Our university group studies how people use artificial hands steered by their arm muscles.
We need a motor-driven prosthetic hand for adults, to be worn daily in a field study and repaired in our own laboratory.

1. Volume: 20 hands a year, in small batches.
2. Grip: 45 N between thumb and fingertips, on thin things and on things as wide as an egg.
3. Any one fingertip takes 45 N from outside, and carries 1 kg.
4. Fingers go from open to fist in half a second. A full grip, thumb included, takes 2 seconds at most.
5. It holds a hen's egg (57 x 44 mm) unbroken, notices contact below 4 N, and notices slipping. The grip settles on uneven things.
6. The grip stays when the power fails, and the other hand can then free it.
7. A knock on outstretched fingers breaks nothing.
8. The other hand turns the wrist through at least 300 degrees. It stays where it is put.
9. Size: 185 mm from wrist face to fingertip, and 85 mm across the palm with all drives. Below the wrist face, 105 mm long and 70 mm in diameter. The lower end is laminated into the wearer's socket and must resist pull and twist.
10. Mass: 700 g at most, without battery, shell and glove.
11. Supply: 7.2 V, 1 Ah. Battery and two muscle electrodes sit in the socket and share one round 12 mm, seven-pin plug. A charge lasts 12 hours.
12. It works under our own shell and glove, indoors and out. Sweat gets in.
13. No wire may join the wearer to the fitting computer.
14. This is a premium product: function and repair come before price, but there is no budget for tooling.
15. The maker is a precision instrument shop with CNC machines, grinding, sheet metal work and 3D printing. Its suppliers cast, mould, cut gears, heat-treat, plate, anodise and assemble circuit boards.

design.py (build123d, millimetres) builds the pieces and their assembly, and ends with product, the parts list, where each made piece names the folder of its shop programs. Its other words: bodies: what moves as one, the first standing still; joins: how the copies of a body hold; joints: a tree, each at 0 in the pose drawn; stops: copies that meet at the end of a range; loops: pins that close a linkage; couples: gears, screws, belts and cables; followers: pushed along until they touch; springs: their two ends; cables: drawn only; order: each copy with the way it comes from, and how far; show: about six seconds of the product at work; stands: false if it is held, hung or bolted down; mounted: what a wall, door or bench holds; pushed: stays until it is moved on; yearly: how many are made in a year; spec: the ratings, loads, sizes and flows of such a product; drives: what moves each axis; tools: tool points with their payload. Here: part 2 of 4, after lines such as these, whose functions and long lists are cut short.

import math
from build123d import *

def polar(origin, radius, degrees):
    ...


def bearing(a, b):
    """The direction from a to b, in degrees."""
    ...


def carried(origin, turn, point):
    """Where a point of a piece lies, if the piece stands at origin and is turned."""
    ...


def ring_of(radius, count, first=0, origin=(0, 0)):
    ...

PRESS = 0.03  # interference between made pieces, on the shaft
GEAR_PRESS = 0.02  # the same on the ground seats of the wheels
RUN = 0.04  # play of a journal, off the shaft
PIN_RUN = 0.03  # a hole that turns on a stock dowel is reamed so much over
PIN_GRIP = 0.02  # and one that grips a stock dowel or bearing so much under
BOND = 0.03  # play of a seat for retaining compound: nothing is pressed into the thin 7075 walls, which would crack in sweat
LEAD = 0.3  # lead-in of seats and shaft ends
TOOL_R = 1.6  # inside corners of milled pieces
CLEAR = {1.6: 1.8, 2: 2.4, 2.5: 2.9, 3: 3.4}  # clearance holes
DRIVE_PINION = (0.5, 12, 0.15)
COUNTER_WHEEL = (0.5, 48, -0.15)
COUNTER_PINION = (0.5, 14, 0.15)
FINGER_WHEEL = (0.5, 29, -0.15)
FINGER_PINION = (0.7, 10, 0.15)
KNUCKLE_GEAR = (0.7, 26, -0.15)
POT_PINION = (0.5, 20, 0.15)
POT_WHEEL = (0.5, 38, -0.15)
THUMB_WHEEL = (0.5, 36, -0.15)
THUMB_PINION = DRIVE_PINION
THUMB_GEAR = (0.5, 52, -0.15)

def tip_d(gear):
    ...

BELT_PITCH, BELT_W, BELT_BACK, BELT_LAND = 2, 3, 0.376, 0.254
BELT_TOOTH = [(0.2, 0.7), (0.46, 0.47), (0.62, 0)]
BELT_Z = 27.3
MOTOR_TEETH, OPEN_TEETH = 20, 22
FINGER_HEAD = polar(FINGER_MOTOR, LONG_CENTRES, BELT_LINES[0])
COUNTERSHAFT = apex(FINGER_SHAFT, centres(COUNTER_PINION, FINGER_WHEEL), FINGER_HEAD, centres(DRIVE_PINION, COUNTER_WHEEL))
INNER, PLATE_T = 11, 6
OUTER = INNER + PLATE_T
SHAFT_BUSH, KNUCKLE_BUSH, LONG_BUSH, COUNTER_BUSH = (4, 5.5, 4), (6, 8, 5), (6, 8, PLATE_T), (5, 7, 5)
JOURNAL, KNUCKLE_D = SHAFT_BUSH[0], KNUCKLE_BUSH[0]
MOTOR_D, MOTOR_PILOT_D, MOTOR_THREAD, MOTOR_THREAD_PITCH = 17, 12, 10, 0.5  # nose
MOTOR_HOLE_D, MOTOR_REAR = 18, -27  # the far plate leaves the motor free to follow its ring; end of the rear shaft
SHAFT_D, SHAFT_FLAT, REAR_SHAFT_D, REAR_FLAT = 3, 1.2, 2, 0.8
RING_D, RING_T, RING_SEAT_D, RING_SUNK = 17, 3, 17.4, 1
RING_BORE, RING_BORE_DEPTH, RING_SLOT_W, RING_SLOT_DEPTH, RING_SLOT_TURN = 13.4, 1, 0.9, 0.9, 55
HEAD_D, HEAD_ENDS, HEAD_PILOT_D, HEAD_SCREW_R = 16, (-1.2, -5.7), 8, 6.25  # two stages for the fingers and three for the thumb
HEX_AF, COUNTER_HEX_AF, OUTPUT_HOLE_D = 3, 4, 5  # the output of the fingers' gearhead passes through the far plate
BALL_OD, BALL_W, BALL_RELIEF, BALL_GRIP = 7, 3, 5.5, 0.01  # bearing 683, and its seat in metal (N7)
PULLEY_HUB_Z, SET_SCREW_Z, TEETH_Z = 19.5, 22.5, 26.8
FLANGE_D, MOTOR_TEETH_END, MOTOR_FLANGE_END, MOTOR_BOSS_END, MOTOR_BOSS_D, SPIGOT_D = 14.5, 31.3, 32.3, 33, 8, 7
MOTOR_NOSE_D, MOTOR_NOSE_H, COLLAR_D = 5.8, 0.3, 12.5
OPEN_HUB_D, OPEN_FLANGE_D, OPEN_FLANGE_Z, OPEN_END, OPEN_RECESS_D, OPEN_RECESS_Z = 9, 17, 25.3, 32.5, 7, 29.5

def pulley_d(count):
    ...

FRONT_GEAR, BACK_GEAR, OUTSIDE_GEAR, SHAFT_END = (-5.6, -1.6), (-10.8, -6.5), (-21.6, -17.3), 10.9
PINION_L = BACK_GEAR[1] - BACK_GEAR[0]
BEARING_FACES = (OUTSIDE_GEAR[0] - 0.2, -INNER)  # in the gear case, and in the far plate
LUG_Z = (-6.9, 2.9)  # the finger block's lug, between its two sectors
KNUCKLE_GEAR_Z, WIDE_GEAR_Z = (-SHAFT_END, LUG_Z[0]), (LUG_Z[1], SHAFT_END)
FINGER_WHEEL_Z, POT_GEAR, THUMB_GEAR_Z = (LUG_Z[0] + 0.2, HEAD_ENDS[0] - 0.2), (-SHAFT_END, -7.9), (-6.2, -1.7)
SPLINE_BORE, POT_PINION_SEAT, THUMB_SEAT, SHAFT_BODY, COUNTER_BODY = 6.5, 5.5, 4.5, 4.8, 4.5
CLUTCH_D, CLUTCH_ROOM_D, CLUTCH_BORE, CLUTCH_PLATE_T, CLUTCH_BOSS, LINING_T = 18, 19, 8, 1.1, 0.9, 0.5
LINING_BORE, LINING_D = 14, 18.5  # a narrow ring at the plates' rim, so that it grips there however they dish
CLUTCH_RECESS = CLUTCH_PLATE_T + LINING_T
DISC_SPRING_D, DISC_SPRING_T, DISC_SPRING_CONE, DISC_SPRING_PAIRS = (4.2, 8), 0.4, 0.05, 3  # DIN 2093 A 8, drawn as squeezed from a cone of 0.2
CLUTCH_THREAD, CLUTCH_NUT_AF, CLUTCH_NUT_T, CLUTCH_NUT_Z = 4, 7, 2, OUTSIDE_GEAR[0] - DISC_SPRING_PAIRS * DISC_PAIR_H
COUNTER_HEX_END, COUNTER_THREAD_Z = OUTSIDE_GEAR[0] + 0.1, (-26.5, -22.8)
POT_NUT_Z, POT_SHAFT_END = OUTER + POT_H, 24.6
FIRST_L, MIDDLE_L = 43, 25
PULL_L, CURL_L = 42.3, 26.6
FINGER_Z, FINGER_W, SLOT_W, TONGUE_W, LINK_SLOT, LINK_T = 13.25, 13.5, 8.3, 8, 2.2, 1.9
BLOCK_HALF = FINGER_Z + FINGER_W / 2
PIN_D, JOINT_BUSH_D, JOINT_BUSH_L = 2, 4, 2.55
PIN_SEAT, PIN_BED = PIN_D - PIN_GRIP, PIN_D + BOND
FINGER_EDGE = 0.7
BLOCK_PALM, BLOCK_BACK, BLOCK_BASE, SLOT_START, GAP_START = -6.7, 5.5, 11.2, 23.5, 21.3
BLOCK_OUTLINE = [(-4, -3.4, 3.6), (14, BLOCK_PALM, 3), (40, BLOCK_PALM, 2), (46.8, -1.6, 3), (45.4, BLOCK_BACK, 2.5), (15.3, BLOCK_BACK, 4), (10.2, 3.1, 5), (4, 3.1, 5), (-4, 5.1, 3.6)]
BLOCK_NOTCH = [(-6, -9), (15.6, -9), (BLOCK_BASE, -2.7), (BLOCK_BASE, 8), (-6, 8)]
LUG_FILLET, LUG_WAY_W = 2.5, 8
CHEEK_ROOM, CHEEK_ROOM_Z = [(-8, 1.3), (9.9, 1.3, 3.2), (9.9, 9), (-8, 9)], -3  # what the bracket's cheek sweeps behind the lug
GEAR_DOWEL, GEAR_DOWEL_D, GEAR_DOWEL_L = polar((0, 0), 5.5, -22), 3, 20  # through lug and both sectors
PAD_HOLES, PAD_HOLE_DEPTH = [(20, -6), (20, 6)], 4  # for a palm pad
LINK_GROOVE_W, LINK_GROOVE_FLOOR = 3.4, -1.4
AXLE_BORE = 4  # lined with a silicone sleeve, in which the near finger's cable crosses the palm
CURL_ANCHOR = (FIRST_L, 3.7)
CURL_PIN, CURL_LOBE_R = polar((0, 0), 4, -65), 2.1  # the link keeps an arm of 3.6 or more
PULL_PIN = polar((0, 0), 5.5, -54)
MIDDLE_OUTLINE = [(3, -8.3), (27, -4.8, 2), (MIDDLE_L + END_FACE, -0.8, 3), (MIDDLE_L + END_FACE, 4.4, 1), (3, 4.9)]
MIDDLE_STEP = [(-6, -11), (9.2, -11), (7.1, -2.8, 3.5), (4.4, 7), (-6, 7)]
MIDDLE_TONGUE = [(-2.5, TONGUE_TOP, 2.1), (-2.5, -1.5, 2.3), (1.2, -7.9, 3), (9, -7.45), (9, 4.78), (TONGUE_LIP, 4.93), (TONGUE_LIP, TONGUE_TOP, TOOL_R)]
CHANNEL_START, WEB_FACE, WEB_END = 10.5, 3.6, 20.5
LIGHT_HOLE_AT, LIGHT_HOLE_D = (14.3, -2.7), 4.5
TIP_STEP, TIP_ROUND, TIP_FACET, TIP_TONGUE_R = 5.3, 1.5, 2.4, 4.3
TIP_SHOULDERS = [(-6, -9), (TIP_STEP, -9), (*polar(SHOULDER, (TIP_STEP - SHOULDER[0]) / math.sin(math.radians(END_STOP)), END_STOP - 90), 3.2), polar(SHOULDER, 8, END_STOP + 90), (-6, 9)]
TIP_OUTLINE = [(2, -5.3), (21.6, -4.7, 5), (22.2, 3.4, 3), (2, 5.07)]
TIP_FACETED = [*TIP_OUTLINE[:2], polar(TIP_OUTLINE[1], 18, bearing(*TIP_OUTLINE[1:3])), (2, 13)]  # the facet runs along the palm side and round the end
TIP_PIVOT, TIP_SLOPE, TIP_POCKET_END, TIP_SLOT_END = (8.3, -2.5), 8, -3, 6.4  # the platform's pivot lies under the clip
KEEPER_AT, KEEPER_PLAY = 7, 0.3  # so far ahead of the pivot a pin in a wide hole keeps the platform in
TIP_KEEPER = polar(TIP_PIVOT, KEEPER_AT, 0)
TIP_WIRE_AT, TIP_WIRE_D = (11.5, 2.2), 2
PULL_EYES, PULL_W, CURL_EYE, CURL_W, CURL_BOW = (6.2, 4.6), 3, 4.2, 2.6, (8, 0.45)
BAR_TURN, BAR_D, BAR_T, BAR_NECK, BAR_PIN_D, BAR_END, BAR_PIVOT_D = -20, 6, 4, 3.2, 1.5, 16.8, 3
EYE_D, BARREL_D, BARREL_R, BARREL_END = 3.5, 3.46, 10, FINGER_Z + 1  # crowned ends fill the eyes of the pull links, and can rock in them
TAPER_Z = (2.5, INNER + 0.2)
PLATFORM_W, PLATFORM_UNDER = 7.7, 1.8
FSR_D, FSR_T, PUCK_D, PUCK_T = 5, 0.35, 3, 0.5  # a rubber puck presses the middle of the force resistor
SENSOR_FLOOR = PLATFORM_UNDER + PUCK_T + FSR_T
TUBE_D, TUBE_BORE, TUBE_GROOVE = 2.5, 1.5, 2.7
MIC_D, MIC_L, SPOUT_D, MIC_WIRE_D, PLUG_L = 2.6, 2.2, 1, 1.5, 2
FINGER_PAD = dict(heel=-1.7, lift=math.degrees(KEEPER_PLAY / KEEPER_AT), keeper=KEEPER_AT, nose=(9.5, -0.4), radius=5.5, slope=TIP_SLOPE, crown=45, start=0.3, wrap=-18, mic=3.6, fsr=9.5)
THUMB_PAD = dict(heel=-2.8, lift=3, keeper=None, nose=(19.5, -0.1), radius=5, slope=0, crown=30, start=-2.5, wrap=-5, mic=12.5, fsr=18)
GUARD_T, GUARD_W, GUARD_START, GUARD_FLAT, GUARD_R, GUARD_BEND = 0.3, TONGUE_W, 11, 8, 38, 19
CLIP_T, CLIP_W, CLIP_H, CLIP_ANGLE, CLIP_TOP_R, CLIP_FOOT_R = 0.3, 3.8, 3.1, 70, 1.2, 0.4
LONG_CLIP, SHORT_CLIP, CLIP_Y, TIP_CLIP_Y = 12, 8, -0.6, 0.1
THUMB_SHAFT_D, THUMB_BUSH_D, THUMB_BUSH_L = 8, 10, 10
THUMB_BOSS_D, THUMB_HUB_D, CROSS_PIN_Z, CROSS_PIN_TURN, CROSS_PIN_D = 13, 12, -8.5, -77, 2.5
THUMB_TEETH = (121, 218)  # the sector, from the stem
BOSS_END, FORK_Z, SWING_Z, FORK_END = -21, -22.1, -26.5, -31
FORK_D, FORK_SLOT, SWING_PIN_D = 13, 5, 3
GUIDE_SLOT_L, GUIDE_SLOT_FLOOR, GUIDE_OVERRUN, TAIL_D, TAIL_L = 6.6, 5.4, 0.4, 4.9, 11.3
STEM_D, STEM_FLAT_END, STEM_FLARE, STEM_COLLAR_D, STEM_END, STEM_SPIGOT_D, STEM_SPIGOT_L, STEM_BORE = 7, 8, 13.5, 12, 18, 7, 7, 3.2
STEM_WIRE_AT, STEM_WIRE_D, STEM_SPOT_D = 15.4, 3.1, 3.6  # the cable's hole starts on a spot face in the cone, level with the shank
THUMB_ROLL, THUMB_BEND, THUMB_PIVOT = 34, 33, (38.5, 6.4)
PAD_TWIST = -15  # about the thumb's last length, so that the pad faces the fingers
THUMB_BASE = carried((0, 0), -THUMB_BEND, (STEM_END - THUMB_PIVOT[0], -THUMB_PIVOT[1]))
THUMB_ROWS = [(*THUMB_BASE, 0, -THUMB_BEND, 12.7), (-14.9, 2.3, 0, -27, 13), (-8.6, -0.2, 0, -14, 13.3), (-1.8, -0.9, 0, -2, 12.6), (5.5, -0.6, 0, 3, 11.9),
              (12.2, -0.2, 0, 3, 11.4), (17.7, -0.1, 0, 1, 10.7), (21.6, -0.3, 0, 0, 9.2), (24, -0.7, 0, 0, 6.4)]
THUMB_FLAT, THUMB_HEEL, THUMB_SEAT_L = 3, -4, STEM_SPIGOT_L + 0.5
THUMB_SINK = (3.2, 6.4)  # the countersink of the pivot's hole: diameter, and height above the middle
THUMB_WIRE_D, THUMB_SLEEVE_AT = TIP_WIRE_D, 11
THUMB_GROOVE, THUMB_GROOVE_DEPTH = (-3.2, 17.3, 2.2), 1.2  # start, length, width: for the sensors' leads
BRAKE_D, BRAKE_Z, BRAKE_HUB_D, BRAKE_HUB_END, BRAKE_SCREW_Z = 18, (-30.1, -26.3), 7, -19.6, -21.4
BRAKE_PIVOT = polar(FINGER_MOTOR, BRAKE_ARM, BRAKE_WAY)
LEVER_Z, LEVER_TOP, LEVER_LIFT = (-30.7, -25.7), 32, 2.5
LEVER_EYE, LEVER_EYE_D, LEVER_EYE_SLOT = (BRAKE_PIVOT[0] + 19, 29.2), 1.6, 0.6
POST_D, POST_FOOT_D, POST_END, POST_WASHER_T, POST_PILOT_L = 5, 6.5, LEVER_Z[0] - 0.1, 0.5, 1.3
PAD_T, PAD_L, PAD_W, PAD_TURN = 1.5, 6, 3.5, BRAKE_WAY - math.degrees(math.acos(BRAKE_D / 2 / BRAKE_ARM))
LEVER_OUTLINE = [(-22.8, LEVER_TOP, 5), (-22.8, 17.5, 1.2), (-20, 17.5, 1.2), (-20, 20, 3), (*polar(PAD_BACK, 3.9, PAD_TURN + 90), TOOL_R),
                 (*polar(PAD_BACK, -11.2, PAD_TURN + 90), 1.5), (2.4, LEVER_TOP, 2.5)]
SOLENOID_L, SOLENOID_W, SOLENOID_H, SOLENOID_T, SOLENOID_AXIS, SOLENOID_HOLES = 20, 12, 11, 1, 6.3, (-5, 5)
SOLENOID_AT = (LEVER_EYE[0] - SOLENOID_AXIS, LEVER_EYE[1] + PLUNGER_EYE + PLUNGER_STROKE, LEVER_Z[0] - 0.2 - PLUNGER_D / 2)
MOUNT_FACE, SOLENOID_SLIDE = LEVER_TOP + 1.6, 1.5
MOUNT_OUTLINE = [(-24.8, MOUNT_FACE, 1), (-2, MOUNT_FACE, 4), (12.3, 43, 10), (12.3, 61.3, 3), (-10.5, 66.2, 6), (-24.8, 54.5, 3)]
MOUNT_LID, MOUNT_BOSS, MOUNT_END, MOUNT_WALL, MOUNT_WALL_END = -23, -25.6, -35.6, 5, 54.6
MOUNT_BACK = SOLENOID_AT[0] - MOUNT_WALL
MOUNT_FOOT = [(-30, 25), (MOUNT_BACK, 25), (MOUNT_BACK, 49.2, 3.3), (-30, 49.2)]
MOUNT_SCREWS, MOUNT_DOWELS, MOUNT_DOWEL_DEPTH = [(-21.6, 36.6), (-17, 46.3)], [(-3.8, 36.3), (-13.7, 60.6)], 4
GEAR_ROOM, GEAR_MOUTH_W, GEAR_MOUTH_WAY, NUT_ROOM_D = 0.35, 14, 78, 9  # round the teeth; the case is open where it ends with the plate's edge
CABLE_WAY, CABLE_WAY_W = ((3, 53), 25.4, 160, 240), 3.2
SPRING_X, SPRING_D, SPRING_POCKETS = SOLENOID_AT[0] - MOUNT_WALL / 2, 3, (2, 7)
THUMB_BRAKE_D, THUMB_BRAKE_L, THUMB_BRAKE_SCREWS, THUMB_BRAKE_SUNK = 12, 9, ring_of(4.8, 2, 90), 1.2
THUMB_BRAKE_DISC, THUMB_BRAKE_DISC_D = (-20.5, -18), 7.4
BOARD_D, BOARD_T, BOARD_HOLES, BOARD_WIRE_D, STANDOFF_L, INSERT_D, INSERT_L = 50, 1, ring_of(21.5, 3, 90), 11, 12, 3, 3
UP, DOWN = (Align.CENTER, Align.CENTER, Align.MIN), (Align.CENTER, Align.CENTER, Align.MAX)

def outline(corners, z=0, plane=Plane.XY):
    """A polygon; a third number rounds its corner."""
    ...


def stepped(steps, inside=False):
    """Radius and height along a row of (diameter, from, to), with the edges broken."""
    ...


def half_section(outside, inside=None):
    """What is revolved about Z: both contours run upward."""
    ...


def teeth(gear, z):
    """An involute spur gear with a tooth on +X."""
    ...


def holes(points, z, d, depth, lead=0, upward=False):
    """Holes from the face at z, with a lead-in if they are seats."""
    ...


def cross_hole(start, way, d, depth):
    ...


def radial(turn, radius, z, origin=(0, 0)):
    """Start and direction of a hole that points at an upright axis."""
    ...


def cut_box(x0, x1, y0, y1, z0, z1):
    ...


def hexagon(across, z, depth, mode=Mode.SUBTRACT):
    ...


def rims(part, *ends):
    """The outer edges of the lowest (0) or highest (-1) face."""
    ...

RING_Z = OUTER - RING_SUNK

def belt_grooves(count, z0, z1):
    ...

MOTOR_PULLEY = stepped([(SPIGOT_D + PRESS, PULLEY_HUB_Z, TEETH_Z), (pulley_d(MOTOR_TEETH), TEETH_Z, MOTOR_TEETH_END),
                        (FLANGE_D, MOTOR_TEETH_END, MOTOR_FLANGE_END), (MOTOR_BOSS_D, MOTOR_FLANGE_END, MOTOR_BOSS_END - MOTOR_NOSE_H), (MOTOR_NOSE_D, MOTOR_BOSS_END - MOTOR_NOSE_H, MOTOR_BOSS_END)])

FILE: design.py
MOTOR_PULLEY_BORE = stepped([(SHAFT_D, PULLEY_HUB_Z, MOTOR_BOSS_END)], True)


def make_motor_pulley():
    with BuildPart() as pulley:
        revolve(half_section(MOTOR_PULLEY, MOTOR_PULLEY_BORE), Axis.Z)
        belt_grooves(MOTOR_TEETH, TEETH_Z, MOTOR_TEETH_END)
        cross_hole(*radial(0, SPIGOT_D, SET_SCREW_Z), 2.7, SPIGOT_D)
    return pulley.part


COLLAR = stepped([(COLLAR_D, PULLEY_HUB_Z + 0.8, TEETH_Z - 2.1), (COLLAR_D - 2.5, TEETH_Z - 2.1, TEETH_Z - 1), (FLANGE_D, TEETH_Z - 1, TEETH_Z)])
COLLAR_BORE = stepped([(SPIGOT_D, PULLEY_HUB_Z + 0.8, TEETH_Z)], True)


def make_pulley_collar():
    with BuildPart() as collar:
        revolve(half_section(COLLAR, COLLAR_BORE), Axis.Z)
        cross_hole(*radial(0, COLLAR_D / 2, SET_SCREW_Z), 2.5, COLLAR_D / 2)
    return collar.part


OPEN_PULLEY = stepped([(OPEN_HUB_D, PULLEY_HUB_Z, OPEN_FLANGE_Z), (OPEN_FLANGE_D, OPEN_FLANGE_Z, TEETH_Z), (pulley_d(OPEN_TEETH), TEETH_Z, OPEN_END)])
OPEN_PULLEY_BORE = stepped([(SHAFT_D, PULLEY_HUB_Z, OPEN_RECESS_Z), (OPEN_RECESS_D, OPEN_RECESS_Z, OPEN_END)], True)


def make_open_pulley():
    with BuildPart() as pulley:
        revolve(half_section(OPEN_PULLEY, OPEN_PULLEY_BORE), Axis.Z)
        belt_grooves(OPEN_TEETH, TEETH_Z, OPEN_END)
        cross_hole(*radial(0, OPEN_HUB_D / 2, SET_SCREW_Z), 2.5, OPEN_HUB_D / 2)
    return pulley.part


PITCH_R = [n * BELT_PITCH / (2 * math.pi) for n in (MOTOR_TEETH, OPEN_TEETH)]


def belt_point(span, along, out):
    """A point of the belt, clockwise from the top of the motor pulley and so far outside the pitch line."""
    (r1, r2), lean = PITCH_R, math.asin((PITCH_R[0] - PITCH_R[1]) / span)
    run, wrap = span * math.cos(lean), r2 * (math.pi - 2 * lean)
    top = 90 - math.degrees(lean)
    if along < run:
        return polar(polar((0, 0), r1 + out, top), along, top - 90)
    if along < run + wrap:
        return polar((span, 0), r2 + out, top - math.degrees((along - run) / r2))
    if along < 2 * run + wrap:
        return polar(polar((span, 0), r2 + out, -top), along - run - wrap, -top - 90)
    return polar((0, 0), r1 + out, -top - math.degrees((along - 2 * run - wrap) / r1))


def belt_teeth(span):
    return round((2 * span + math.pi * sum(PITCH_R)) / BELT_PITCH)


def make_belt(span):
    tooth = [(-u, depth) for u, depth in BELT_TOOTH[::-1]] + BELT_TOOTH
    inside = [belt_point(span, (k + 0.5) * BELT_PITCH + u, -BELT_LAND - depth) for k in range(belt_teeth(span)) for u, depth in tooth]
    with BuildPart() as belt:
        extrude(tapered_bar(span, 2 * (PITCH_R[0] + BELT_BACK), 2 * (PITCH_R[1] + BELT_BACK), BELT_Z), amount=BELT_W)
        extrude(outline(inside, BELT_Z), amount=BELT_W, mode=Mode.SUBTRACT)
    return belt.part


def tapered_bar(span, d1, d2, z):
    """Two circles on X and the tangents between them."""
    top = 90 - math.degrees(math.asin((d1 - d2) / 2 / span))
    with BuildSketch(Plane.XY.offset(z)) as sketch:
        Polygon(polar((0, 0), d1 / 2, top), polar((0, 0), d1 / 2, -top), polar((span, 0), d2 / 2, -top), polar((span, 0), d2 / 2, top), align=None)
        Circle(d1 / 2)
        with Locations((span, 0)):
            Circle(d2 / 2)
    return sketch.sketch


# ---------------------------------------------------------------- Gear trains


def make_drive_pinion():
    with BuildPart() as pinion:
        extrude(teeth(DRIVE_PINION, 0), amount=PINION_L)
        hexagon(HEX_AF, PINION_L, PINION_L)
    return pinion.part


def make_counter_wheel():
    z0, z1 = OUTSIDE_GEAR
    with BuildPart() as wheel:
        extrude(teeth(COUNTER_WHEEL, z0), amount=z1 - z0)
        holes([(0, 0)], z1, CLUTCH_BORE, z1 - z0)
        holes([(0, 0)], z1, CLUTCH_ROOM_D, CLUTCH_RECESS)
        holes([(0, 0)], z0, CLUTCH_ROOM_D, CLUTCH_RECESS, upward=True)
    return wheel.part


CLUTCH_PLATE = [(d / 2, z) for d, *ends in ((CLUTCH_D, 0, CLUTCH_PLATE_T), (CLUTCH_BORE - RUN, CLUTCH_PLATE_T, CLUTCH_PLATE_T + CLUTCH_BOSS)) for z in ends]


def make_clutch_plate():
    """It slides on the countershaft's hexagon, and its boss centres the wheel."""
    with BuildPart() as plate:
        revolve(half_section(CLUTCH_PLATE), Axis.Z)
        hexagon(COUNTER_HEX_AF, CLUTCH_PLATE[-1][1], CLUTCH_PLATE[-1][1])
    return plate.part


def make_clutch_lining():
    """The counter wheel's recess centres it."""
    return make_sleeve(LINING_BORE, LINING_D, LINING_T)


def make_wheel(gear, level, bore):
    with BuildPart() as wheel:
        extrude(teeth(gear, level[0]), amount=level[1] - level[0])
        holes([(0, 0)], level[0], bore, level[1] - level[0], LEAD, True)
    return wheel.part


def make_finger_wheel():
    """Broached to the finger pinion's teeth, which are its spline."""
    z0, z1 = FINGER_WHEEL_Z
    with BuildPart() as wheel:
        extrude(teeth(FINGER_WHEEL, z0), amount=z1 - z0)
        extrude(offset(teeth(FINGER_PINION, z0), BOND, kind=Kind.INTERSECTION, mode=Mode.PRIVATE), amount=z1 - z0, mode=Mode.SUBTRACT)
        holes([(0, 0)], z1, SPLINE_BORE, z1 - z0)
    return wheel.part


def make_thumb_wheel():
    return make_wheel(THUMB_WHEEL, BACK_GEAR, THUMB_SEAT)


def make_pot_pinion():
    return make_wheel(POT_PINION, POT_GEAR, POT_PINION_SEAT)


def make_pot_wheel():
    return make_wheel(POT_WHEEL, POT_GEAR, THUMB_SEAT)


FAR_JOURNAL, NEAR_JOURNAL = (JOURNAL - RUN, -INNER - SHAFT_BUSH[2], -SHAFT_END), (JOURNAL - RUN, SHAFT_END, INNER + SHAFT_BUSH[2])
STOUT_JOURNAL, STOUT_END = COUNTER_BUSH[0] - RUN, INNER + COUNTER_BUSH[2]
FINGER_SHAFT_STEPS = [(STOUT_JOURNAL, -STOUT_END, -SHAFT_END), (tip_d(FINGER_PINION), -SHAFT_END, SHAFT_END), (STOUT_JOURNAL, SHAFT_END, STOUT_END)]
COUNTERSHAFT_STEPS = [(CLUTCH_THREAD, COUNTER_THREAD_Z[0], COUNTER_HEX_END), (STOUT_JOURNAL, COUNTER_HEX_END, -SHAFT_END), (POT_PINION_SEAT + GEAR_PRESS, *POT_GEAR),
                      (tip_d(COUNTER_PINION), POT_GEAR[1], FINGER_WHEEL_Z[1]), (COUNTER_BODY, FINGER_WHEEL_Z[1], SHAFT_END), NEAR_JOURNAL]
POT_END = [(JOURNAL - RUN, SHAFT_END, OUTER), (SHAFT_D - RUN, OUTER, POT_NUT_Z - 0.9), (1.8, POT_NUT_Z - 0.9, POT_NUT_Z - 0.1), (2.5, POT_NUT_Z - 0.1, POT_SHAFT_END)]
WHEEL_SEAT = (THUMB_SEAT + GEAR_PRESS, -SHAFT_END, BACK_GEAR[1])
THUMB_SHAFT_STEPS = [FAR_JOURNAL, WHEEL_SEAT, (tip_d(THUMB_PINION), BACK_GEAR[1], FRONT_GEAR[1]), (SHAFT_BODY, FRONT_GEAR[1], SHAFT_END), *POT_END]
POT_SHAFT_STEPS = [FAR_JOURNAL, (WHEEL_SEAT[0], *POT_GEAR), (POT_PINION_SEAT, POT_GEAR[1], FRONT_GEAR[0]), (SHAFT_BODY, FRONT_GEAR[0], SHAFT_END), *POT_END]
POT_FLAT = 1.25


def make_shaft(steps, gear=None):
    with BuildPart() as shaft:
        revolve(half_section(stepped(steps)), Axis.Z)
        if gear:
            _, z0, z1 = max(steps)
            with BuildSketch(Plane.XY.offset(z0)):
                Circle(tip_d(gear))
                add(teeth(gear, 0), mode=Mode.SUBTRACT)
            extrude(amount=z1 - z0, mode=Mode.SUBTRACT)
        if steps[-1] == POT_END[-1]:
            cut_box(POT_FLAT, 3, -3, 3, OUTER, POT_NUT_Z - 0.5)
        if steps == COUNTERSHAFT_STEPS:
            with BuildSketch(Plane.XY.offset(COUNTER_THREAD_Z[1])):
                Circle(COUNTER_HEX_AF)
                RegularPolygon((COUNTER_HEX_AF - RUN / 2) / 2, 6, major_radius=False, mode=Mode.SUBTRACT)
            extrude(amount=OUTSIDE_GEAR[1] - COUNTER_THREAD_Z[1], mode=Mode.SUBTRACT)
    return shaft.part


def make_countershaft():
    return make_shaft(COUNTERSHAFT_STEPS, COUNTER_PINION)


def make_finger_pinion_shaft():
    return make_shaft(FINGER_SHAFT_STEPS, FINGER_PINION)


def make_thumb_pinion_shaft():
    return make_shaft(THUMB_SHAFT_STEPS, THUMB_PINION)


def make_pot_shaft():
    return make_shaft(POT_SHAFT_STEPS)


def spare_teeth(radius, first, last, z):
    """The ring outside a radius, anticlockwise between two directions: a sector has no teeth there."""
    with BuildSketch(Plane.XY.offset(z)) as sketch:
        Polygon((0, 0), *[polar((0, 0), 30, first + k * (last - first) / 4) for k in range(5)], align=None)
        Circle(radius, mode=Mode.SUBTRACT)
        fillet([v for v in sketch.vertices() if math.hypot(v.X, v.Y) < radius + 0.1], 1.3)
    return sketch.sketch


SECTOR_PITCH = 360 / KNUCKLE_GEAR[1]
SECTOR_HUB = (5.6, 10, 13.5 * SECTOR_PITCH)  # radius, from, to
KNUCKLE_SPARE, WIDE_SPARE = [[(8, -count * SECTOR_PITCH, 45), SECTOR_HUB] for count in (2.5, 5.5)]


def make_sector(level, spares):
    z0, z1 = level
    with BuildPart() as sector:
        extrude(teeth(KNUCKLE_GEAR, z0), amount=z1 - z0)
        for spare in spares:
            extrude(spare_teeth(*spare, z0), amount=z1 - z0, mode=Mode.SUBTRACT)
        holes([(0, 0)], z0, KNUCKLE_D, z1 - z0, LEAD, True)
        holes([GEAR_DOWEL], z1, GEAR_DOWEL_D + BOND, z1 - z0)
    return sector.part


def make_knuckle_sector():
    return make_sector(KNUCKLE_GEAR_Z, KNUCKLE_SPARE)


def make_wide_sector():
    """It lies behind the near plate, and takes two thirds of the grip."""
    return make_sector(WIDE_GEAR_Z, WIDE_SPARE)


THUMB_SECTOR = stepped([(THUMB_HUB_D, -SHAFT_END, THUMB_GEAR_Z[0]), (tip_d(THUMB_GEAR), *THUMB_GEAR_Z), (THUMB_BOSS_D, THUMB_GEAR_Z[1], THUMB_GEAR_Z[1] + 1)])
THUMB_SECTOR_BORE = stepped([(THUMB_SHAFT_D, -SHAFT_END, THUMB_GEAR_Z[1] + 1)], True)
THUMB_SPARE = (7, THUMB_TEETH[1], THUMB_TEETH[0] + 360)


def make_thumb_sector():
    z0, z1 = THUMB_GEAR_Z
    with BuildPart() as sector:
        revolve(half_section(THUMB_SECTOR, THUMB_SECTOR_BORE), Axis.Z)
        with BuildSketch(Plane.XY.offset(z0)):
            Circle(tip_d(THUMB_GEAR))
            add(teeth(THUMB_GEAR, 0), mode=Mode.SUBTRACT)
        extrude(amount=z1 - z0, mode=Mode.SUBTRACT)
        extrude(spare_teeth(*THUMB_SPARE, z0), amount=z1 - z0, mode=Mode.SUBTRACT)
        cross_hole(*radial(CROSS_PIN_TURN, THUMB_HUB_D / 2, CROSS_PIN_Z), CROSS_PIN_D, THUMB_HUB_D)
    return sector.part


# ---------------------------------------------------------------- Fingers


def open_slot(closed, beyond, width, radius=TOOL_R, z=0):
    """Seen from the finger's back: a slot from its closed end to beyond the piece."""
    return [(closed, z - width / 2, radius), (beyond, z - width / 2), (beyond, z + width / 2), (closed, z + width / 2, radius)]


FINGER_GAP = 2 * FINGER_Z - FINGER_W
FINGER_WAY = open_slot(GAP_START, 60, FINGER_GAP, FINGER_GAP / 2 - 0.1)
LUG_WAYS = [open_slot(BLOCK_BASE, -12, LUG_WAY_W, LUG_FILLET, z + way * LUG_WAY_W / 2) for z, way in zip(LUG_Z, (-1, 1))]
LINK_WAYS = [open_slot(SLOT_START, 56, SLOT_W, z=z) for z in (-FINGER_Z, FINGER_Z)]
CHANNEL, WINDOW = open_slot(CHANNEL_START, 38, SLOT_W), open_slot(WEB_END, 38, SLOT_W)


def make_finger_block():
    with BuildPart() as block:
        extrude(outline(BLOCK_OUTLINE), amount=BLOCK_HALF, both=True)
        chamfer(rims(block, 0, -1), FINGER_EDGE)
        # the knuckle's lug
        for z, way in zip(LUG_Z, (-1, 1)):
            extrude(outline(BLOCK_NOTCH, z + way * LUG_FILLET), amount=way * BLOCK_HALF, mode=Mode.SUBTRACT)
        extrude(outline(CHEEK_ROOM, CHEEK_ROOM_Z), amount=BLOCK_HALF, mode=Mode.SUBTRACT)
        for z in (-FINGER_Z, FINGER_Z):
            cut_box(0, SLOT_START + 2, LINK_GROOVE_FLOOR, 9, z - LINK_GROOVE_W / 2, z + LINK_GROOVE_W / 2)
        for way in (*LUG_WAYS, FINGER_WAY, *LINK_WAYS):
            extrude(outline(way, plane=Plane.XZ), amount=10, both=True, mode=Mode.SUBTRACT)
        holes([(0, 0)], SHAFT_END, KNUCKLE_D, 2 * SHAFT_END)
        holes([GEAR_DOWEL], SHAFT_END, GEAR_DOWEL_D + BOND, 2 * SHAFT_END)
        holes([(FIRST_L, 0)], BLOCK_HALF, JOINT_BUSH_D, 2 * BLOCK_HALF)
        holes([CURL_ANCHOR], BLOCK_HALF, PIN_BED, 2 * BLOCK_HALF)
        for x, z in PAD_HOLES:
            cross_hole((x, BLOCK_PALM, z), (0, 1, 0), 2, PAD_HOLE_DEPTH)
    return block.part


def make_middle_phalanx():
    with BuildPart() as middle:
        extrude(outline(MIDDLE_OUTLINE), amount=FINGER_W / 2, both=True)
        chamfer(rims(middle, 0, -1), FINGER_EDGE)
        extrude(outline(MIDDLE_STEP), amount=FINGER_W, both=True, mode=Mode.SUBTRACT)
        extrude(outline(MIDDLE_TONGUE), amount=TONGUE_W / 2, both=True)
        extrude(outline(CHANNEL, -WEB_FACE, Plane.XZ), amount=15, mode=Mode.SUBTRACT)
        extrude(outline(WINDOW, plane=Plane.XZ), amount=-10, mode=Mode.SUBTRACT)
        with BuildSketch(Plane.XZ):
            SlotCenterToCenter(2 * CHANNEL_START, LINK_SLOT)
        extrude(amount=10, both=True, mode=Mode.SUBTRACT)
        holes([(0, 0)], FINGER_W / 2, PIN_BED, FINGER_W)
        holes([PULL_PIN, (MIDDLE_L, 0)], FINGER_W / 2, JOINT_BUSH_D, FINGER_W)
        holes([LIGHT_HOLE_AT], FINGER_W / 2, LIGHT_HOLE_D, FINGER_W)
    return middle.part


TIP_FLOOR = polar(TIP_PIVOT, SENSOR_FLOOR, 90 + TIP_SLOPE)  # the sloping face passes here
TIP_POCKET = open_slot(TIP_POCKET_END, 25, TONGUE_W)
# The tongue runs round the joint and round the curl link's pin; these are the tangents between them
LOBE_TANGENT = bearing((0, 0), CURL_PIN) - math.degrees(math.acos((TIP_TONGUE_R - CURL_LOBE_R) / math.hypot(*CURL_PIN)))
TIP_TONGUE = [polar((0, 0), TIP_TONGUE_R, LOBE_TANGENT), polar(CURL_PIN, CURL_LOBE_R, LOBE_TANGENT), polar(CURL_PIN, CURL_LOBE_R, -80), (TIP_STEP, -5.1), (TIP_STEP, TIP_TONGUE_R), (0, TIP_TONGUE_R)]


def tip_facets():
    with BuildPart() as facets:
        extrude(outline(TIP_FACETED), amount=FINGER_W / 2, both=True)
        chamfer([e for e in rims(facets, 0, -1) if e.center().X > TIP_STEP], TIP_FACET)
    return facets.part


def make_fingertip():
    with BuildPart() as tip:
        extrude(outline(TIP_OUTLINE), amount=FINGER_W / 2, both=True)
        fillet([e for e in rims(tip, 0, -1) if e.center().X > TIP_STEP], TIP_ROUND)
        add(tip_facets(), mode=Mode.INTERSECT)
        extrude(outline(TIP_SHOULDERS), amount=FINGER_W, both=True, mode=Mode.SUBTRACT)
        with BuildSketch():
            Circle(TIP_TONGUE_R)
            with Locations(CURL_PIN):
                Circle(CURL_LOBE_R)
            add(outline(TIP_TONGUE))
        extrude(amount=TONGUE_W / 2, both=True)
        floor = Plane((*TIP_FLOOR, 0), x_dir=(*polar((0, 0), 1, TIP_SLOPE), 0), z_dir=(*polar((0, 0), 1, TIP_SLOPE - 90), 0))
        extrude(outline(TIP_POCKET, plane=floor), amount=15, mode=Mode.SUBTRACT)
        with BuildSketch(Plane.XZ):
            SlotOverall(2 * TIP_SLOT_END + LINK_SLOT / 2, LINK_SLOT)
        extrude(amount=10, both=True, mode=Mode.SUBTRACT)
        holes([(0, 0), CURL_PIN, TIP_PIVOT, TIP_KEEPER], FINGER_W / 2, PIN_BED, FINGER_W)
        holes([TIP_WIRE_AT], FINGER_W / 2, TIP_WIRE_D, FINGER_W)
        cross_hole((*TIP_WIRE_AT, 0), (*polar((0, 0), -1, 90 + TIP_SLOPE), 0), TIP_WIRE_D - 0.2, 6)
    return tip.part


def make_link(length, eyes, bores, width, knee=None):
    """A flat link with two eyes; knee bows it round what lies between them."""
    spine = [(0, 0), *([knee] if knee else []), (length, 0)]
    with BuildPart() as link:
        with BuildSketch() as sketch:
            Polygon(*[(x, y - width / 2) for x, y in spine], *[(x, y + width / 2) for x, y in spine[::-1]], align=None)
            for x, eye in zip((0, length), eyes):
                with Locations((x, 0)):
                    Circle(eye / 2)
            fillet([v for v in sketch.vertices() if abs(v.Y) > 0.3], 2)
        extrude(amount=LINK_T / 2, both=True)
        for x, bore in zip((0, length), bores):
            holes([(x, 0)], LINK_T / 2, bore, LINK_T)
    return link.part


PULL_BORES, CURL_BORES = (EYE_D, PIN_SEAT), (PIN_D + PIN_RUN,) * 2


def make_pull_link():
    return make_link(PULL_L, PULL_EYES, PULL_BORES, PULL_W)


def make_curl_link():
    return make_link(CURL_L, (CURL_EYE,) * 2, CURL_BORES, CURL_W, CURL_BOW)


def on_barrel(z):
    return (BARREL_D / 2 - BARREL_R + math.sqrt(BARREL_R**2 - (z - FINGER_Z)**2), z)


BARREL = [on_barrel(z) for z in (FINGER_Z - math.sqrt(BARREL_R**2 - (BARREL_R - (BARREL_D - BAR_NECK) / 2)**2), FINGER_Z, BARREL_END)]
BAR_SHANK = [(BAR_D / 2, 0), (BAR_D / 2, TAPER_Z[0]), (BAR_NECK / 2, TAPER_Z[1]), BARREL[0]]


def make_balance_bar():
    with BuildPart() as bar:
        with BuildSketch(Plane.XZ):
            with BuildLine():
                Polyline(BARREL[2], (BAR_PIN_D / 2, BARREL_END), (BAR_PIN_D / 2, BAR_END), (0, BAR_END), (0, 0), *BAR_SHANK)
                ThreePointArc(*BARREL)
            make_face()
            mirror(about=Plane.XZ)
        revolve(axis=Axis.Z)
        Box(BAR_T, 2 * BAR_D, 3 * BAR_END, mode=Mode.INTERSECT)
        cross_hole(*radial(0, BAR_T, 0), BAR_PIVOT_D + PIN_RUN, 2 * BAR_T)
    return bar.part


AXLE = stepped([(KNUCKLE_D - RUN, -OUTER, OUTER)])
AXLE_INSIDE = stepped([(AXLE_BORE, -OUTER, OUTER)], True)


def make_knuckle_axle():
    with BuildPart() as axle:
        revolve(half_section(AXLE, AXLE_INSIDE), Axis.Z)
    return axle.part


JOINT_BUSH = stepped([(JOINT_BUSH_D - BOND, 0, JOINT_BUSH_L)])
JOINT_BUSH_BORE = [((PIN_D + PIN_RUN) / 2, z) for z in (0, JOINT_BUSH_L)]


def make_joint_bush():
    with BuildPart() as bush:
        revolve(half_section(JOINT_BUSH, JOINT_BUSH_BORE), Axis.Z)
    return bush.part

def make_joint_guard():
    """Clear strip that keeps the glove out of the end joint."""
    with BuildPart() as guard:
        with BuildSketch(Plane.XZ):
            with BuildLine():
                for r in (GUARD_R, GUARD_R + GUARD_T):
                    Line((0, r - GUARD_R), (GUARD_FLAT, r - GUARD_R))
                    CenterArc((GUARD_FLAT, -GUARD_R), r, 90, -GUARD_BEND)
                Line((0, 0), (0, GUARD_T))
                Line(*[polar((GUARD_FLAT, -GUARD_R), r, 90 - GUARD_BEND) for r in (GUARD_R, GUARD_R + GUARD_T)])
            make_face()
        extrude(amount=GUARD_W / 2, both=True)
    return guard.part


CLIP_TOP = CLIP_H / 2 * math.tan(math.radians(CLIP_ANGLE / 2))
CLIP_FOOT = CLIP_TOP + CLIP_H / math.tan(math.radians(CLIP_ANGLE))


def make_clip(length):
    shift = CLIP_T * math.tan(math.radians(CLIP_ANGLE / 2))
    half = [(CLIP_TOP, CLIP_H, CLIP_TOP_R), (CLIP_FOOT, 0, CLIP_FOOT_R + CLIP_T), (length / 2, 0), (length / 2, CLIP_T),
            (CLIP_FOOT + shift, CLIP_T, CLIP_FOOT_R), (CLIP_TOP + shift, CLIP_H + CLIP_T, CLIP_TOP_R + CLIP_T)]
    with BuildPart() as clip:
        extrude(outline(half + [(-c[0], *c[1:]) for c in half[::-1]], plane=Plane.XZ), amount=CLIP_W / 2, both=True)
    return clip.part


def make_long_clip():
    return make_clip(LONG_CLIP)


def make_short_clip():
    return make_clip(SHORT_CLIP)


# ---------------------------------------------------------------- Tip sensors, about the platform's pivot


def pad_top(pad):
    return pad["nose"][1] + pad["radius"]


def pad_shape(pad, inset, z=0):
    with BuildSketch(Plane.XY.offset(z)) as sketch:
        with Locations(pad["nose"]):
            Circle(pad["radius"] - inset)
            Rectangle(40, 2 * (pad["radius"] - inset), align=(Align.MAX, Align.CENTER))
    return sketch.sketch


def make_platform(pad):
    with BuildPart() as platform:
        extrude(pad_shape(pad, 0, TUBE_GROOVE / 2), amount=(PLATFORM_W - TUBE_GROOVE) / 2, taper=pad["crown"])
        mirror(about=Plane.XY)
        extrude(pad_shape(pad, TUBE_D / 2), amount=TUBE_GROOVE / 2, both=True)
        # the underside, and the heel square to it
        foot = (SENSOR_FLOOR + pad["heel"] * math.sin(math.radians(pad["lift"]))) / math.cos(math.radians(pad["lift"]))
        under = [(pad["heel"], -PLATFORM_UNDER)] if pad["keeper"] else [(pad["heel"], -foot), (0, -foot), (4, -PLATFORM_UNDER)]
        wedge = [carried((0, 0), -pad["slope"], corner) for corner in [*under, (40, -PLATFORM_UNDER), (40, 20), (pad["heel"], 20)]]
        extrude(outline(wedge), amount=PLATFORM_W, both=True, mode=Mode.INTERSECT)
        holes([(0, 0)], PLATFORM_W / 2, PIN_D + PIN_RUN, PLATFORM_W)
        if pad["keeper"]:
            holes([(pad["keeper"], 0)], PLATFORM_W / 2, PIN_D + 2 * KEEPER_PLAY, PLATFORM_W)
        cross_hole((pad["mic"], pad_top(pad), 0), (0, -1, 0), MIC_D + 0.1, TUBE_D / 2 + MIC_L)
        cross_hole((pad["mic"], pad_top(pad), 0), (0, -1, 0), MIC_WIRE_D, 12)
    return platform.part


def make_sensor_puck():
    return make_sleeve(0, PUCK_D, PUCK_T)


def make_finger_platform():
    return make_platform(FINGER_PAD)


def make_thumb_platform():
    return make_platform(THUMB_PAD)


def make_slip_tube(pad):
    """Rubber tube, plugged at both ends, with a hole for the microphone's inlet."""
    top, start, nose = pad_top(pad), pad["start"], pad["nose"]
    with BuildPart() as tube:
        for d, plug, mode in ((TUBE_D, 0, Mode.ADD), (TUBE_BORE, PLUG_L, Mode.SUBTRACT)):
            with BuildLine() as path:
                Line((start + plug, top), (nose[0], top))
                CenterArc(nose, pad["radius"], 90, pad["wrap"] - 90 + math.degrees(plug / pad["radius"]))
            with BuildSketch(Plane((start + plug, top, 0), z_dir=(1, 0, 0))):
                Circle(d / 2)
            sweep(path=path.wire(), mode=mode)
        cross_hole((pad["mic"], top, 0), (0, -1, 0), SPOUT_D, TUBE_D)
    return tube.part


# ---------------------------------------------------------------- Thumb

THUMB_SHAFT = stepped([(FORK_D, FORK_END, BOSS_END - 0.1), (THUMB_SHAFT_D - RUN, BOSS_END - 0.1, 0)])


def make_thumb_shaft():
    with BuildPart() as shaft:
        revolve(half_section(THUMB_SHAFT), Axis.Z)
        cut_box(-10, 10, -FORK_SLOT / 2, FORK_SLOT / 2, FORK_END, FORK_Z)
        cross_hole(*radial(90, FORK_D / 2, SWING_Z), SWING_PIN_D - PIN_GRIP, FORK_D)
        cross_hole(*radial(CROSS_PIN_TURN, THUMB_SHAFT_D / 2, CROSS_PIN_Z), CROSS_PIN_D, THUMB_SHAFT_D)
    return shaft.part


STEM = [*stepped([(TAIL_D, -TAIL_L, 0)])[:2], (TAIL_D / 2, -STEM_D / 2 - 1), (STEM_D / 2, 1 - STEM_D / 2), (STEM_D / 2, STEM_FLARE), (STEM_COLLAR_D / 2, STEM_END - 1), (STEM_COLLAR_D / 2, STEM_END),
        (STEM_SPIGOT_D / 2 + PRESS / 2, STEM_END), *stepped([(STEM_SPIGOT_D + PRESS, STEM_END, STEM_END + STEM_SPIGOT_L)])[2:]]


def make_thumb_stem():
    """Along Z from the swing pin, which lies on Y."""
    with BuildPart() as stem:
        revolve(half_section(STEM), Axis.Z)
        for y in (FORK_SLOT / 2 - RUN, -FORK_SLOT / 2 + RUN - 5):
            cut_box(-9, 9, y, y + 5, -9, STEM_FLAT_END)
        cross_hole(*radial(90, STEM_D, 0), SWING_PIN_D + PIN_RUN, 2 * STEM_D)
        holes([(0, 0)], STEM_END + STEM_SPIGOT_L, STEM_BORE, STEM_END + STEM_SPIGOT_L - STEM_WIRE_AT + 1.3)
        cross_hole(*radial(-90, STEM_COLLAR_D / 2, STEM_WIRE_AT), STEM_SPOT_D, (STEM_COLLAR_D - STEM_D) / 2)
        cross_hole(*radial(-90, STEM_D / 2, STEM_WIRE_AT), STEM_WIRE_D, STEM_D / 2)
    return stem.part


THUMB_FLOOR, THUMB_POCKET, TWIST = -SENSOR_FLOOR, open_slot(THUMB_HEEL, 35, TONGUE_W), Rot(PAD_TWIST, 0, 0)
PAD_SIDE, PAD_FACE = Plane(TWIST), Plane(TWIST * Plane.XZ.location)
THUMB_AXIAL = (*THUMB_BASE, 0), (*polar((0, 0), 1, -THUMB_BEND), 0)
THUMB_WIRE_RUN = PAD_SIDE.from_local_coords((-1.5, THUMB_FLOOR - THUMB_GROOVE_DEPTH / 2, 0)) - Vector(THUMB_BASE)
THUMB_WIRE = (*THUMB_BASE, 0), tuple(THUMB_WIRE_RUN.normalized())


def thumb_form():
    with BuildPart() as form:
        for *centre, turn, d in THUMB_ROWS:
            with BuildSketch(Plane(tuple(centre), x_dir=(*polar((0, 0), 1, turn + 90), 0), z_dir=(*polar((0, 0), 1, turn), 0))):
                Circle(d / 2)
        loft()
    return form.part


def make_thumb():
    with BuildPart() as thumb:
        add(thumb_form())
        extrude(outline([(THUMB_HEEL, -10), (35, -10), (35, 10), (THUMB_HEEL, 10)], -THUMB_FLAT, PAD_FACE), amount=-10, mode=Mode.SUBTRACT)
        extrude(outline(THUMB_POCKET, -THUMB_FLOOR, PAD_FACE), amount=-10, mode=Mode.SUBTRACT)
        with BuildSketch(PAD_FACE.offset(-THUMB_FLOOR)):
            with Locations((THUMB_GROOVE[0], 0)):
                SlotOverall(*THUMB_GROOVE[1:], align=(Align.MIN, Align.CENTER))
        extrude(amount=THUMB_GROOVE_DEPTH, mode=Mode.SUBTRACT)
        with Locations(PAD_SIDE):
            Cylinder(PIN_SEAT / 2, 20, mode=Mode.SUBTRACT)
        with Locations(PAD_SIDE.offset(THUMB_SINK[1])):
            Cone(0, THUMB_SINK[0] / 2, THUMB_SINK[0] / 2, align=DOWN, mode=Mode.SUBTRACT)
        cross_hole(*THUMB_AXIAL, STEM_SPIGOT_D, THUMB_SEAT_L)
        with Locations(Plane(THUMB_AXIAL[0], z_dir=THUMB_AXIAL[1]).offset(THUMB_SEAT_L)):
            Cone(STEM_SPIGOT_D / 2, 0, 0.3 * STEM_SPIGOT_D, align=UP, mode=Mode.SUBTRACT)
        cross_hole(*THUMB_WIRE, THUMB_WIRE_D, THUMB_WIRE_RUN.length)
    return thumb.part


# ---------------------------------------------------------------- Brake

BRAKE_WHEEL = stepped([(BRAKE_D, *BRAKE_Z), (BRAKE_HUB_D, BRAKE_Z[1], BRAKE_HUB_END)])
BRAKE_WHEEL_BORE = stepped([(REAR_SHAFT_D, BRAKE_Z[0], BRAKE_HUB_END)], True)
LEVER_MID = sum(LEVER_Z) / 2


def make_brake_wheel():
    with BuildPart() as wheel:
        revolve(half_section(BRAKE_WHEEL, BRAKE_WHEEL_BORE), Axis.Z)
        cross_hole(*radial(0, BRAKE_HUB_D / 2, BRAKE_SCREW_Z), 1.6, BRAKE_HUB_D / 2)
    return wheel.part


def make_brake_lever():
    with BuildPart() as lever:
        extrude(outline(LEVER_OUTLINE, LEVER_Z[0]), amount=LEVER_Z[1] - LEVER_Z[0])
        holes([BRAKE_PIVOT], LEVER_Z[1], POST_D, PLATE_T)
        with BuildSketch(Plane.XY.offset(LEVER_Z[1])):
            with Locations(LEVER_EYE):
                SlotCenterToCenter(LEVER_EYE_SLOT, LEVER_EYE_D)
        extrude(amount=-PLATE_T, mode=Mode.SUBTRACT)
        cross_hole((SPRING_X, LEVER_TOP, LEVER_MID), (0, -1, 0), SPRING_D + 0.3, SPRING_POCKETS[0])
    return lever.part


BRAKE_POST = stepped([(POST_D - RUN, POST_END, LEVER_Z[1] + 0.1), (POST_FOOT_D, LEVER_Z[1] + 0.1, -OUTER), (POST_D - RUN, -OUTER, POST_PILOT_L - OUTER)])
BRAKE_POST_BORE = [(3.1 / 2, z) for z in (POST_END, POST_PILOT_L - OUTER)]


def make_brake_post():
    with BuildPart() as post:
        revolve(half_section(BRAKE_POST, BRAKE_POST_BORE), Axis.Z)
    return post.part


SOLENOID_SCREWS = [((MOUNT_BACK, SOLENOID_AT[1] + along, SOLENOID_AT[2]), (1, 0, 0)) for along in SOLENOID_HOLES]


def gear_room():
    with BuildSketch(Plane.XY.offset(-OUTER)) as room:
        for at, gear in ((FINGER_HEAD, DRIVE_PINION), (COUNTERSHAFT, COUNTER_WHEEL)):
            with Locations(at):
                Circle(tip_d(gear) / 2 + GEAR_ROOM)
        with Locations(Location(COUNTERSHAFT, GEAR_MOUTH_WAY)):
            Rectangle(tip_d(COUNTER_WHEEL), GEAR_MOUTH_W, align=(Align.MIN, Align.CENTER))
    return room.sketch


def cable_way():
    centre, radius, start, end = CABLE_WAY
    with BuildSketch(Plane.XY.offset(-OUTER)) as groove:
        with BuildLine(mode=Mode.PRIVATE):
            path = CenterArc(centre, radius, start, end - start)
        SlotArc(path, CABLE_WAY_W)
    return groove.sketch


def make_brake_mount():
    with BuildPart() as mount:
        extrude(outline(MOUNT_OUTLINE, -OUTER), amount=MOUNT_END + OUTER)
        # down to the lid, to the bearing's boss and to the foot; the wall stays
        cut_box(SOLENOID_AT[0], 20, 20, 70, MOUNT_END, MOUNT_LID)
        cut_box(-30, MOUNT_BACK, 20, 70, MOUNT_END, MOUNT_BOSS)
        cut_box(-30, 20, MOUNT_WALL_END, 70, MOUNT_END, MOUNT_BOSS)
        extrude(outline(MOUNT_FOOT, MOUNT_LID), amount=MOUNT_BOSS - MOUNT_LID, mode=Mode.SUBTRACT)
        extrude(gear_room(), amount=BEARING_FACES[0] + OUTER, mode=Mode.SUBTRACT)
        extrude(cable_way(), amount=-CABLE_WAY_W, mode=Mode.SUBTRACT)
        holes([COUNTERSHAFT], -OUTER, NUT_ROOM_D, -MOUNT_LID - OUTER)
        holes([FINGER_HEAD], BEARING_FACES[0], BALL_OD - BALL_GRIP, BALL_W, LEAD)
        holes([FINGER_HEAD], BEARING_FACES[0], BALL_RELIEF, PLATE_T)
        holes(MOUNT_SCREWS, -OUTER, CLEAR[2.5], -MOUNT_LID - OUTER)
        holes(MOUNT_DOWELS, -OUTER, PIN_SEAT, -MOUNT_BOSS - OUTER)
        with BuildSketch(Plane.YZ.offset(MOUNT_BACK)):
            with Locations(*[start[1:] for start, _ in SOLENOID_SCREWS]):
                SlotCenterToCenter(2 * SOLENOID_SLIDE, CLEAR[2])
        extrude(amount=MOUNT_WALL, mode=Mode.SUBTRACT)
        cross_hole((SPRING_X, MOUNT_FACE, LEVER_MID), (0, 1, 0), SPRING_D + 0.3, SPRING_POCKETS[1])
    return mount.part


def make_brake_pad():
    with BuildPart() as pad:
        Box(PAD_W, PAD_L, PAD_T, align=UP)
    return pad.part


SPRING_L, SPRING_FREE, SPRING_WIRE, SPRING_COILS = MOUNT_FACE - LEVER_TOP + sum(SPRING_POCKETS), 16.6, 0.35, 16


def make_brake_spring():
    return make_sleeve(SPRING_D - 2 * SPRING_WIRE, SPRING_D, SPRING_L)


# ---------------------------------------------------------------- Bought parts

CAP_HEADS = {2: (3.8, 1.5), 2.5: (4.5, 2), 3: (5.5, 2.5)}  # ISO 4762: head, socket
PAN_HEADS = {1.6: (3.2, 1.3), 2: (4, 1.6), 2.5: (5, 2.1)}  # ISO 7045: diameter, height
GRUB_KEYS = {1.6: 0.7, 2.5: 1.3}  # ISO 4026


def make_sleeve(bore, d, length, edge=0):
    with BuildPart() as sleeve:
        Cylinder(d / 2, length, align=UP)
        if edge:
            chamfer(rims(sleeve, 0, -1), edge)
        if bore:
            holes([(0, 0)], length, bore, length)
    return sleeve.part


def make_dowel(d, length):
    return make_sleeve(0, d, length, d / 10)


def make_cap_screw(d, length):
    head, key = CAP_HEADS[d]
    with BuildPart() as screw:
        revolve(half_section(stepped([(d, -length, 0)])[:2] + [(d / 2, 0), (head / 2, 0)] + stepped([(head, 0, d)])[2:]), Axis.Z)
        hexagon(key, d, 0.55 * d)
    return screw.part


def make_pan_screw(d, length, head=None, slotted=False):
    head, high = head or PAN_HEADS[d]
    with BuildPart() as screw:
        Cylinder(head / 2, high, align=UP)
        fillet(rims(screw, -1), 0.6 * high)
        Cylinder(d / 2, length, align=DOWN)
        with Locations((0, 0, high)):
            for turn in (0,) if slotted else (0, 90):
                Box(head * (1.1 if slotted else 0.55), d / 4, high / 2, rotation=(0, 0, turn), align=DOWN, mode=Mode.SUBTRACT)
    return screw.part


def make_grub_screw(d, length):
    with BuildPart() as screw:
        Cylinder(d / 2, length, align=DOWN)
        chamfer(rims(screw, 0), 0.12 * d)
        hexagon(GRUB_KEYS[d], 0, min(0.5 * length, d))
    return screw.part


def make_cross_pin():
    """Grooved pin with a round head, ISO 8746."""
    with BuildPart() as pin:
        Cylinder(4.4 / 2, 1.5, align=UP)
        fillet(rims(pin, -1), 1.2)
        Cylinder(CROSS_PIN_D / 2, THUMB_HUB_D, align=DOWN)
    return pin.part


def make_nut(d, across, thickness):
    with BuildPart() as nut:
        hexagon(across, thickness, thickness, Mode.ADD)
        holes([(0, 0)], thickness, d, thickness)
    return nut.part


def make_disc_spring():
    """Standing on its outer edge."""
    outside, inside = [[(d / 2, z + rise) for z in (0, DISC_SPRING_T)] for d, rise in zip(DISC_SPRING_D[::-1], (0, DISC_SPRING_CONE))]
    with BuildPart() as spring:
        revolve(half_section(outside, inside), Axis.Z)
    return spring.part


TAG_T, TAG_EYE = 0.3, 10.5


def make_solder_tag():
    with BuildPart() as tag:
        with BuildSketch():
            Circle(5.5 / 2)
            SlotCenterPoint((TAG_EYE / 2, 0), (TAG_EYE, 0), 3)
        extrude(amount=TAG_T)
        holes([(0, 0)], TAG_T, 3.2, TAG_T)
        holes([(TAG_EYE, 0)], TAG_T, 1.4, TAG_T)
    return tag.part


def make_insert():
    with BuildPart() as insert:
        Cylinder(INSERT_D / 2, INSERT_L, align=DOWN)
        holes([(0, 0)], 0, 2, INSERT_L)
    return insert.part


def make_standoff():
    with BuildPart() as standoff:
        hexagon(4, STANDOFF_L, STANDOFF_L, Mode.ADD)
        Cylinder(1, 4, align=DOWN)
        holes([(0, 0)], STANDOFF_L, 2, 3.5)
    return standoff.part


MOTOR_TAG_R, MOTOR_TAG_TURNS, MOTOR_TAG_END, MOTOR_WALL = 7, (-50, 50), -OUTER - 2.5, 3
MOTOR_TAGS = [polar((0, 0), MOTOR_TAG_R, turn) for turn in MOTOR_TAG_TURNS]
MOTOR_NOSE_END, ROTOR_D = RING_Z + RING_T - RING_BORE_DEPTH, 12


def make_motor():
    with BuildPart() as motor:
        revolve(half_section(stepped([(MOTOR_D, -OUTER, INNER), (MOTOR_PILOT_D, INNER, RING_Z - 0.2), (MOTOR_THREAD, RING_Z - 0.2, MOTOR_NOSE_END)])), Axis.Z)
        holes([(0, 0)], MOTOR_NOSE_END, SHAFT_D + RUN, MOTOR_NOSE_END)
        holes([(0, 0)], 0, REAR_SHAFT_D + RUN, OUTER)
        holes([(0, 0)], INNER - MOTOR_WALL, ROTOR_D + 1, INNER + OUTER - 2 * MOTOR_WALL)
        holes(THUMB_BRAKE_SCREWS, -OUTER, 1.6, MOTOR_WALL, upward=True)
        with Locations(*[Location((*tag, -OUTER), turn) for tag, turn in zip(MOTOR_TAGS, MOTOR_TAG_TURNS)]):
            Box(0.4, 1.5, -MOTOR_TAG_END - OUTER, align=DOWN)
    return motor.part


def make_motor_rotor():
    with BuildPart() as rotor:
        revolve(half_section(stepped([(REAR_SHAFT_D, MOTOR_REAR, 3.1 - OUTER), (ROTOR_D, 3.1 - OUTER, INNER - 3.1), (SHAFT_D, INNER - 3.1, MOTOR_BOSS_END)])), Axis.Z)
        cut_box(SHAFT_FLAT, 3, -3, 3, PULLEY_HUB_Z, TEETH_Z)
        cut_box(REAR_FLAT, 3, -3, 3, MOTOR_REAR, THUMB_BRAKE_DISC[1])
    return rotor.part


THUMB_BRAKE_END = -OUTER - THUMB_BRAKE_L


def make_thumb_brake():
    with BuildPart() as brake:
        revolve(half_section(stepped([(THUMB_BRAKE_D, THUMB_BRAKE_END, -OUTER)])), Axis.Z)
        holes([(0, 0)], -OUTER, REAR_SHAFT_D + 1, THUMB_BRAKE_L)
        holes([(0, 0)], THUMB_BRAKE_DISC[1] + 0.1, THUMB_BRAKE_DISC_D + 0.2, THUMB_BRAKE_DISC[1] - THUMB_BRAKE_DISC[0] + 0.2)
        holes(THUMB_BRAKE_SCREWS, -OUTER, CLEAR[1.6], THUMB_BRAKE_L)
        holes(THUMB_BRAKE_SCREWS, THUMB_BRAKE_END, 3.5, THUMB_BRAKE_SUNK, upward=True)
    return brake.part


def make_thumb_brake_disc():
    z0, z1 = THUMB_BRAKE_DISC
    with BuildPart() as disc:
        with BuildSketch(Plane.XY.offset(z0)):
            Circle(THUMB_BRAKE_DISC_D / 2)
            add(flatted_bore(REAR_SHAFT_D, REAR_FLAT), mode=Mode.SUBTRACT)
        extrude(amount=z1 - z0)
    return disc.part


def flatted_bore(d, flat):
    with BuildSketch() as sketch:
        Circle(d / 2)
        with Locations((flat, 0)):
            Rectangle(d, 2 * d, align=(Align.MIN, Align.CENTER), mode=Mode.SUBTRACT)
    return sketch.sketch


HEAD_SCREW_DEPTH, HEAD_WALL, HEAD_ROOM_END = 3, 2.5, INNER - 3.5


def make_gearhead(end):
    with BuildPart() as case:
        revolve(half_section(stepped([(HEAD_D, end, INNER), (HEAD_PILOT_D, INNER, OUTER)])), Axis.Z)
        holes([(0, 0)], OUTER, SHAFT_D + RUN, OUTER - HEAD_ROOM_END)
        holes([(0, 0)], HEAD_ROOM_END, HEAD_D - 3, HEAD_ROOM_END - end - HEAD_WALL)
        holes([(0, 0)], end, JOURNAL + RUN, HEAD_WALL, upward=True)
        holes(ring_of(HEAD_SCREW_R, 2), INNER, 2, HEAD_SCREW_DEPTH)
    return case.part


def make_gearhead_input():
    with BuildPart() as shaft:
        revolve(half_section(stepped([(6, HEAD_ROOM_END - 2, HEAD_ROOM_END - 0.1), (SHAFT_D, HEAD_ROOM_END - 0.1, OPEN_RECESS_Z + 0.7)])), Axis.Z)
        cut_box(SHAFT_FLAT, 3, -3, 3, PULLEY_HUB_Z, TEETH_Z)
    return shaft.part


def make_gearhead_output(end, pinion, bearing_face):
    """A shoulder, the hexagon for the pinion, and a journal for the ball bearing."""
    shoulder, carrier = pinion + PINION_L, end + HEAD_WALL + 0.1
    with BuildPart() as shaft:
        revolve(half_section(stepped([(SHAFT_D, bearing_face - BALL_W, shoulder), (JOURNAL, shoulder, carrier), (HEAD_D - 4, carrier, HEAD_ROOM_END - 2.1)])), Axis.Z)
        hexagon(HEX_AF, shoulder, PINION_L, Mode.ADD)
    return shaft.part
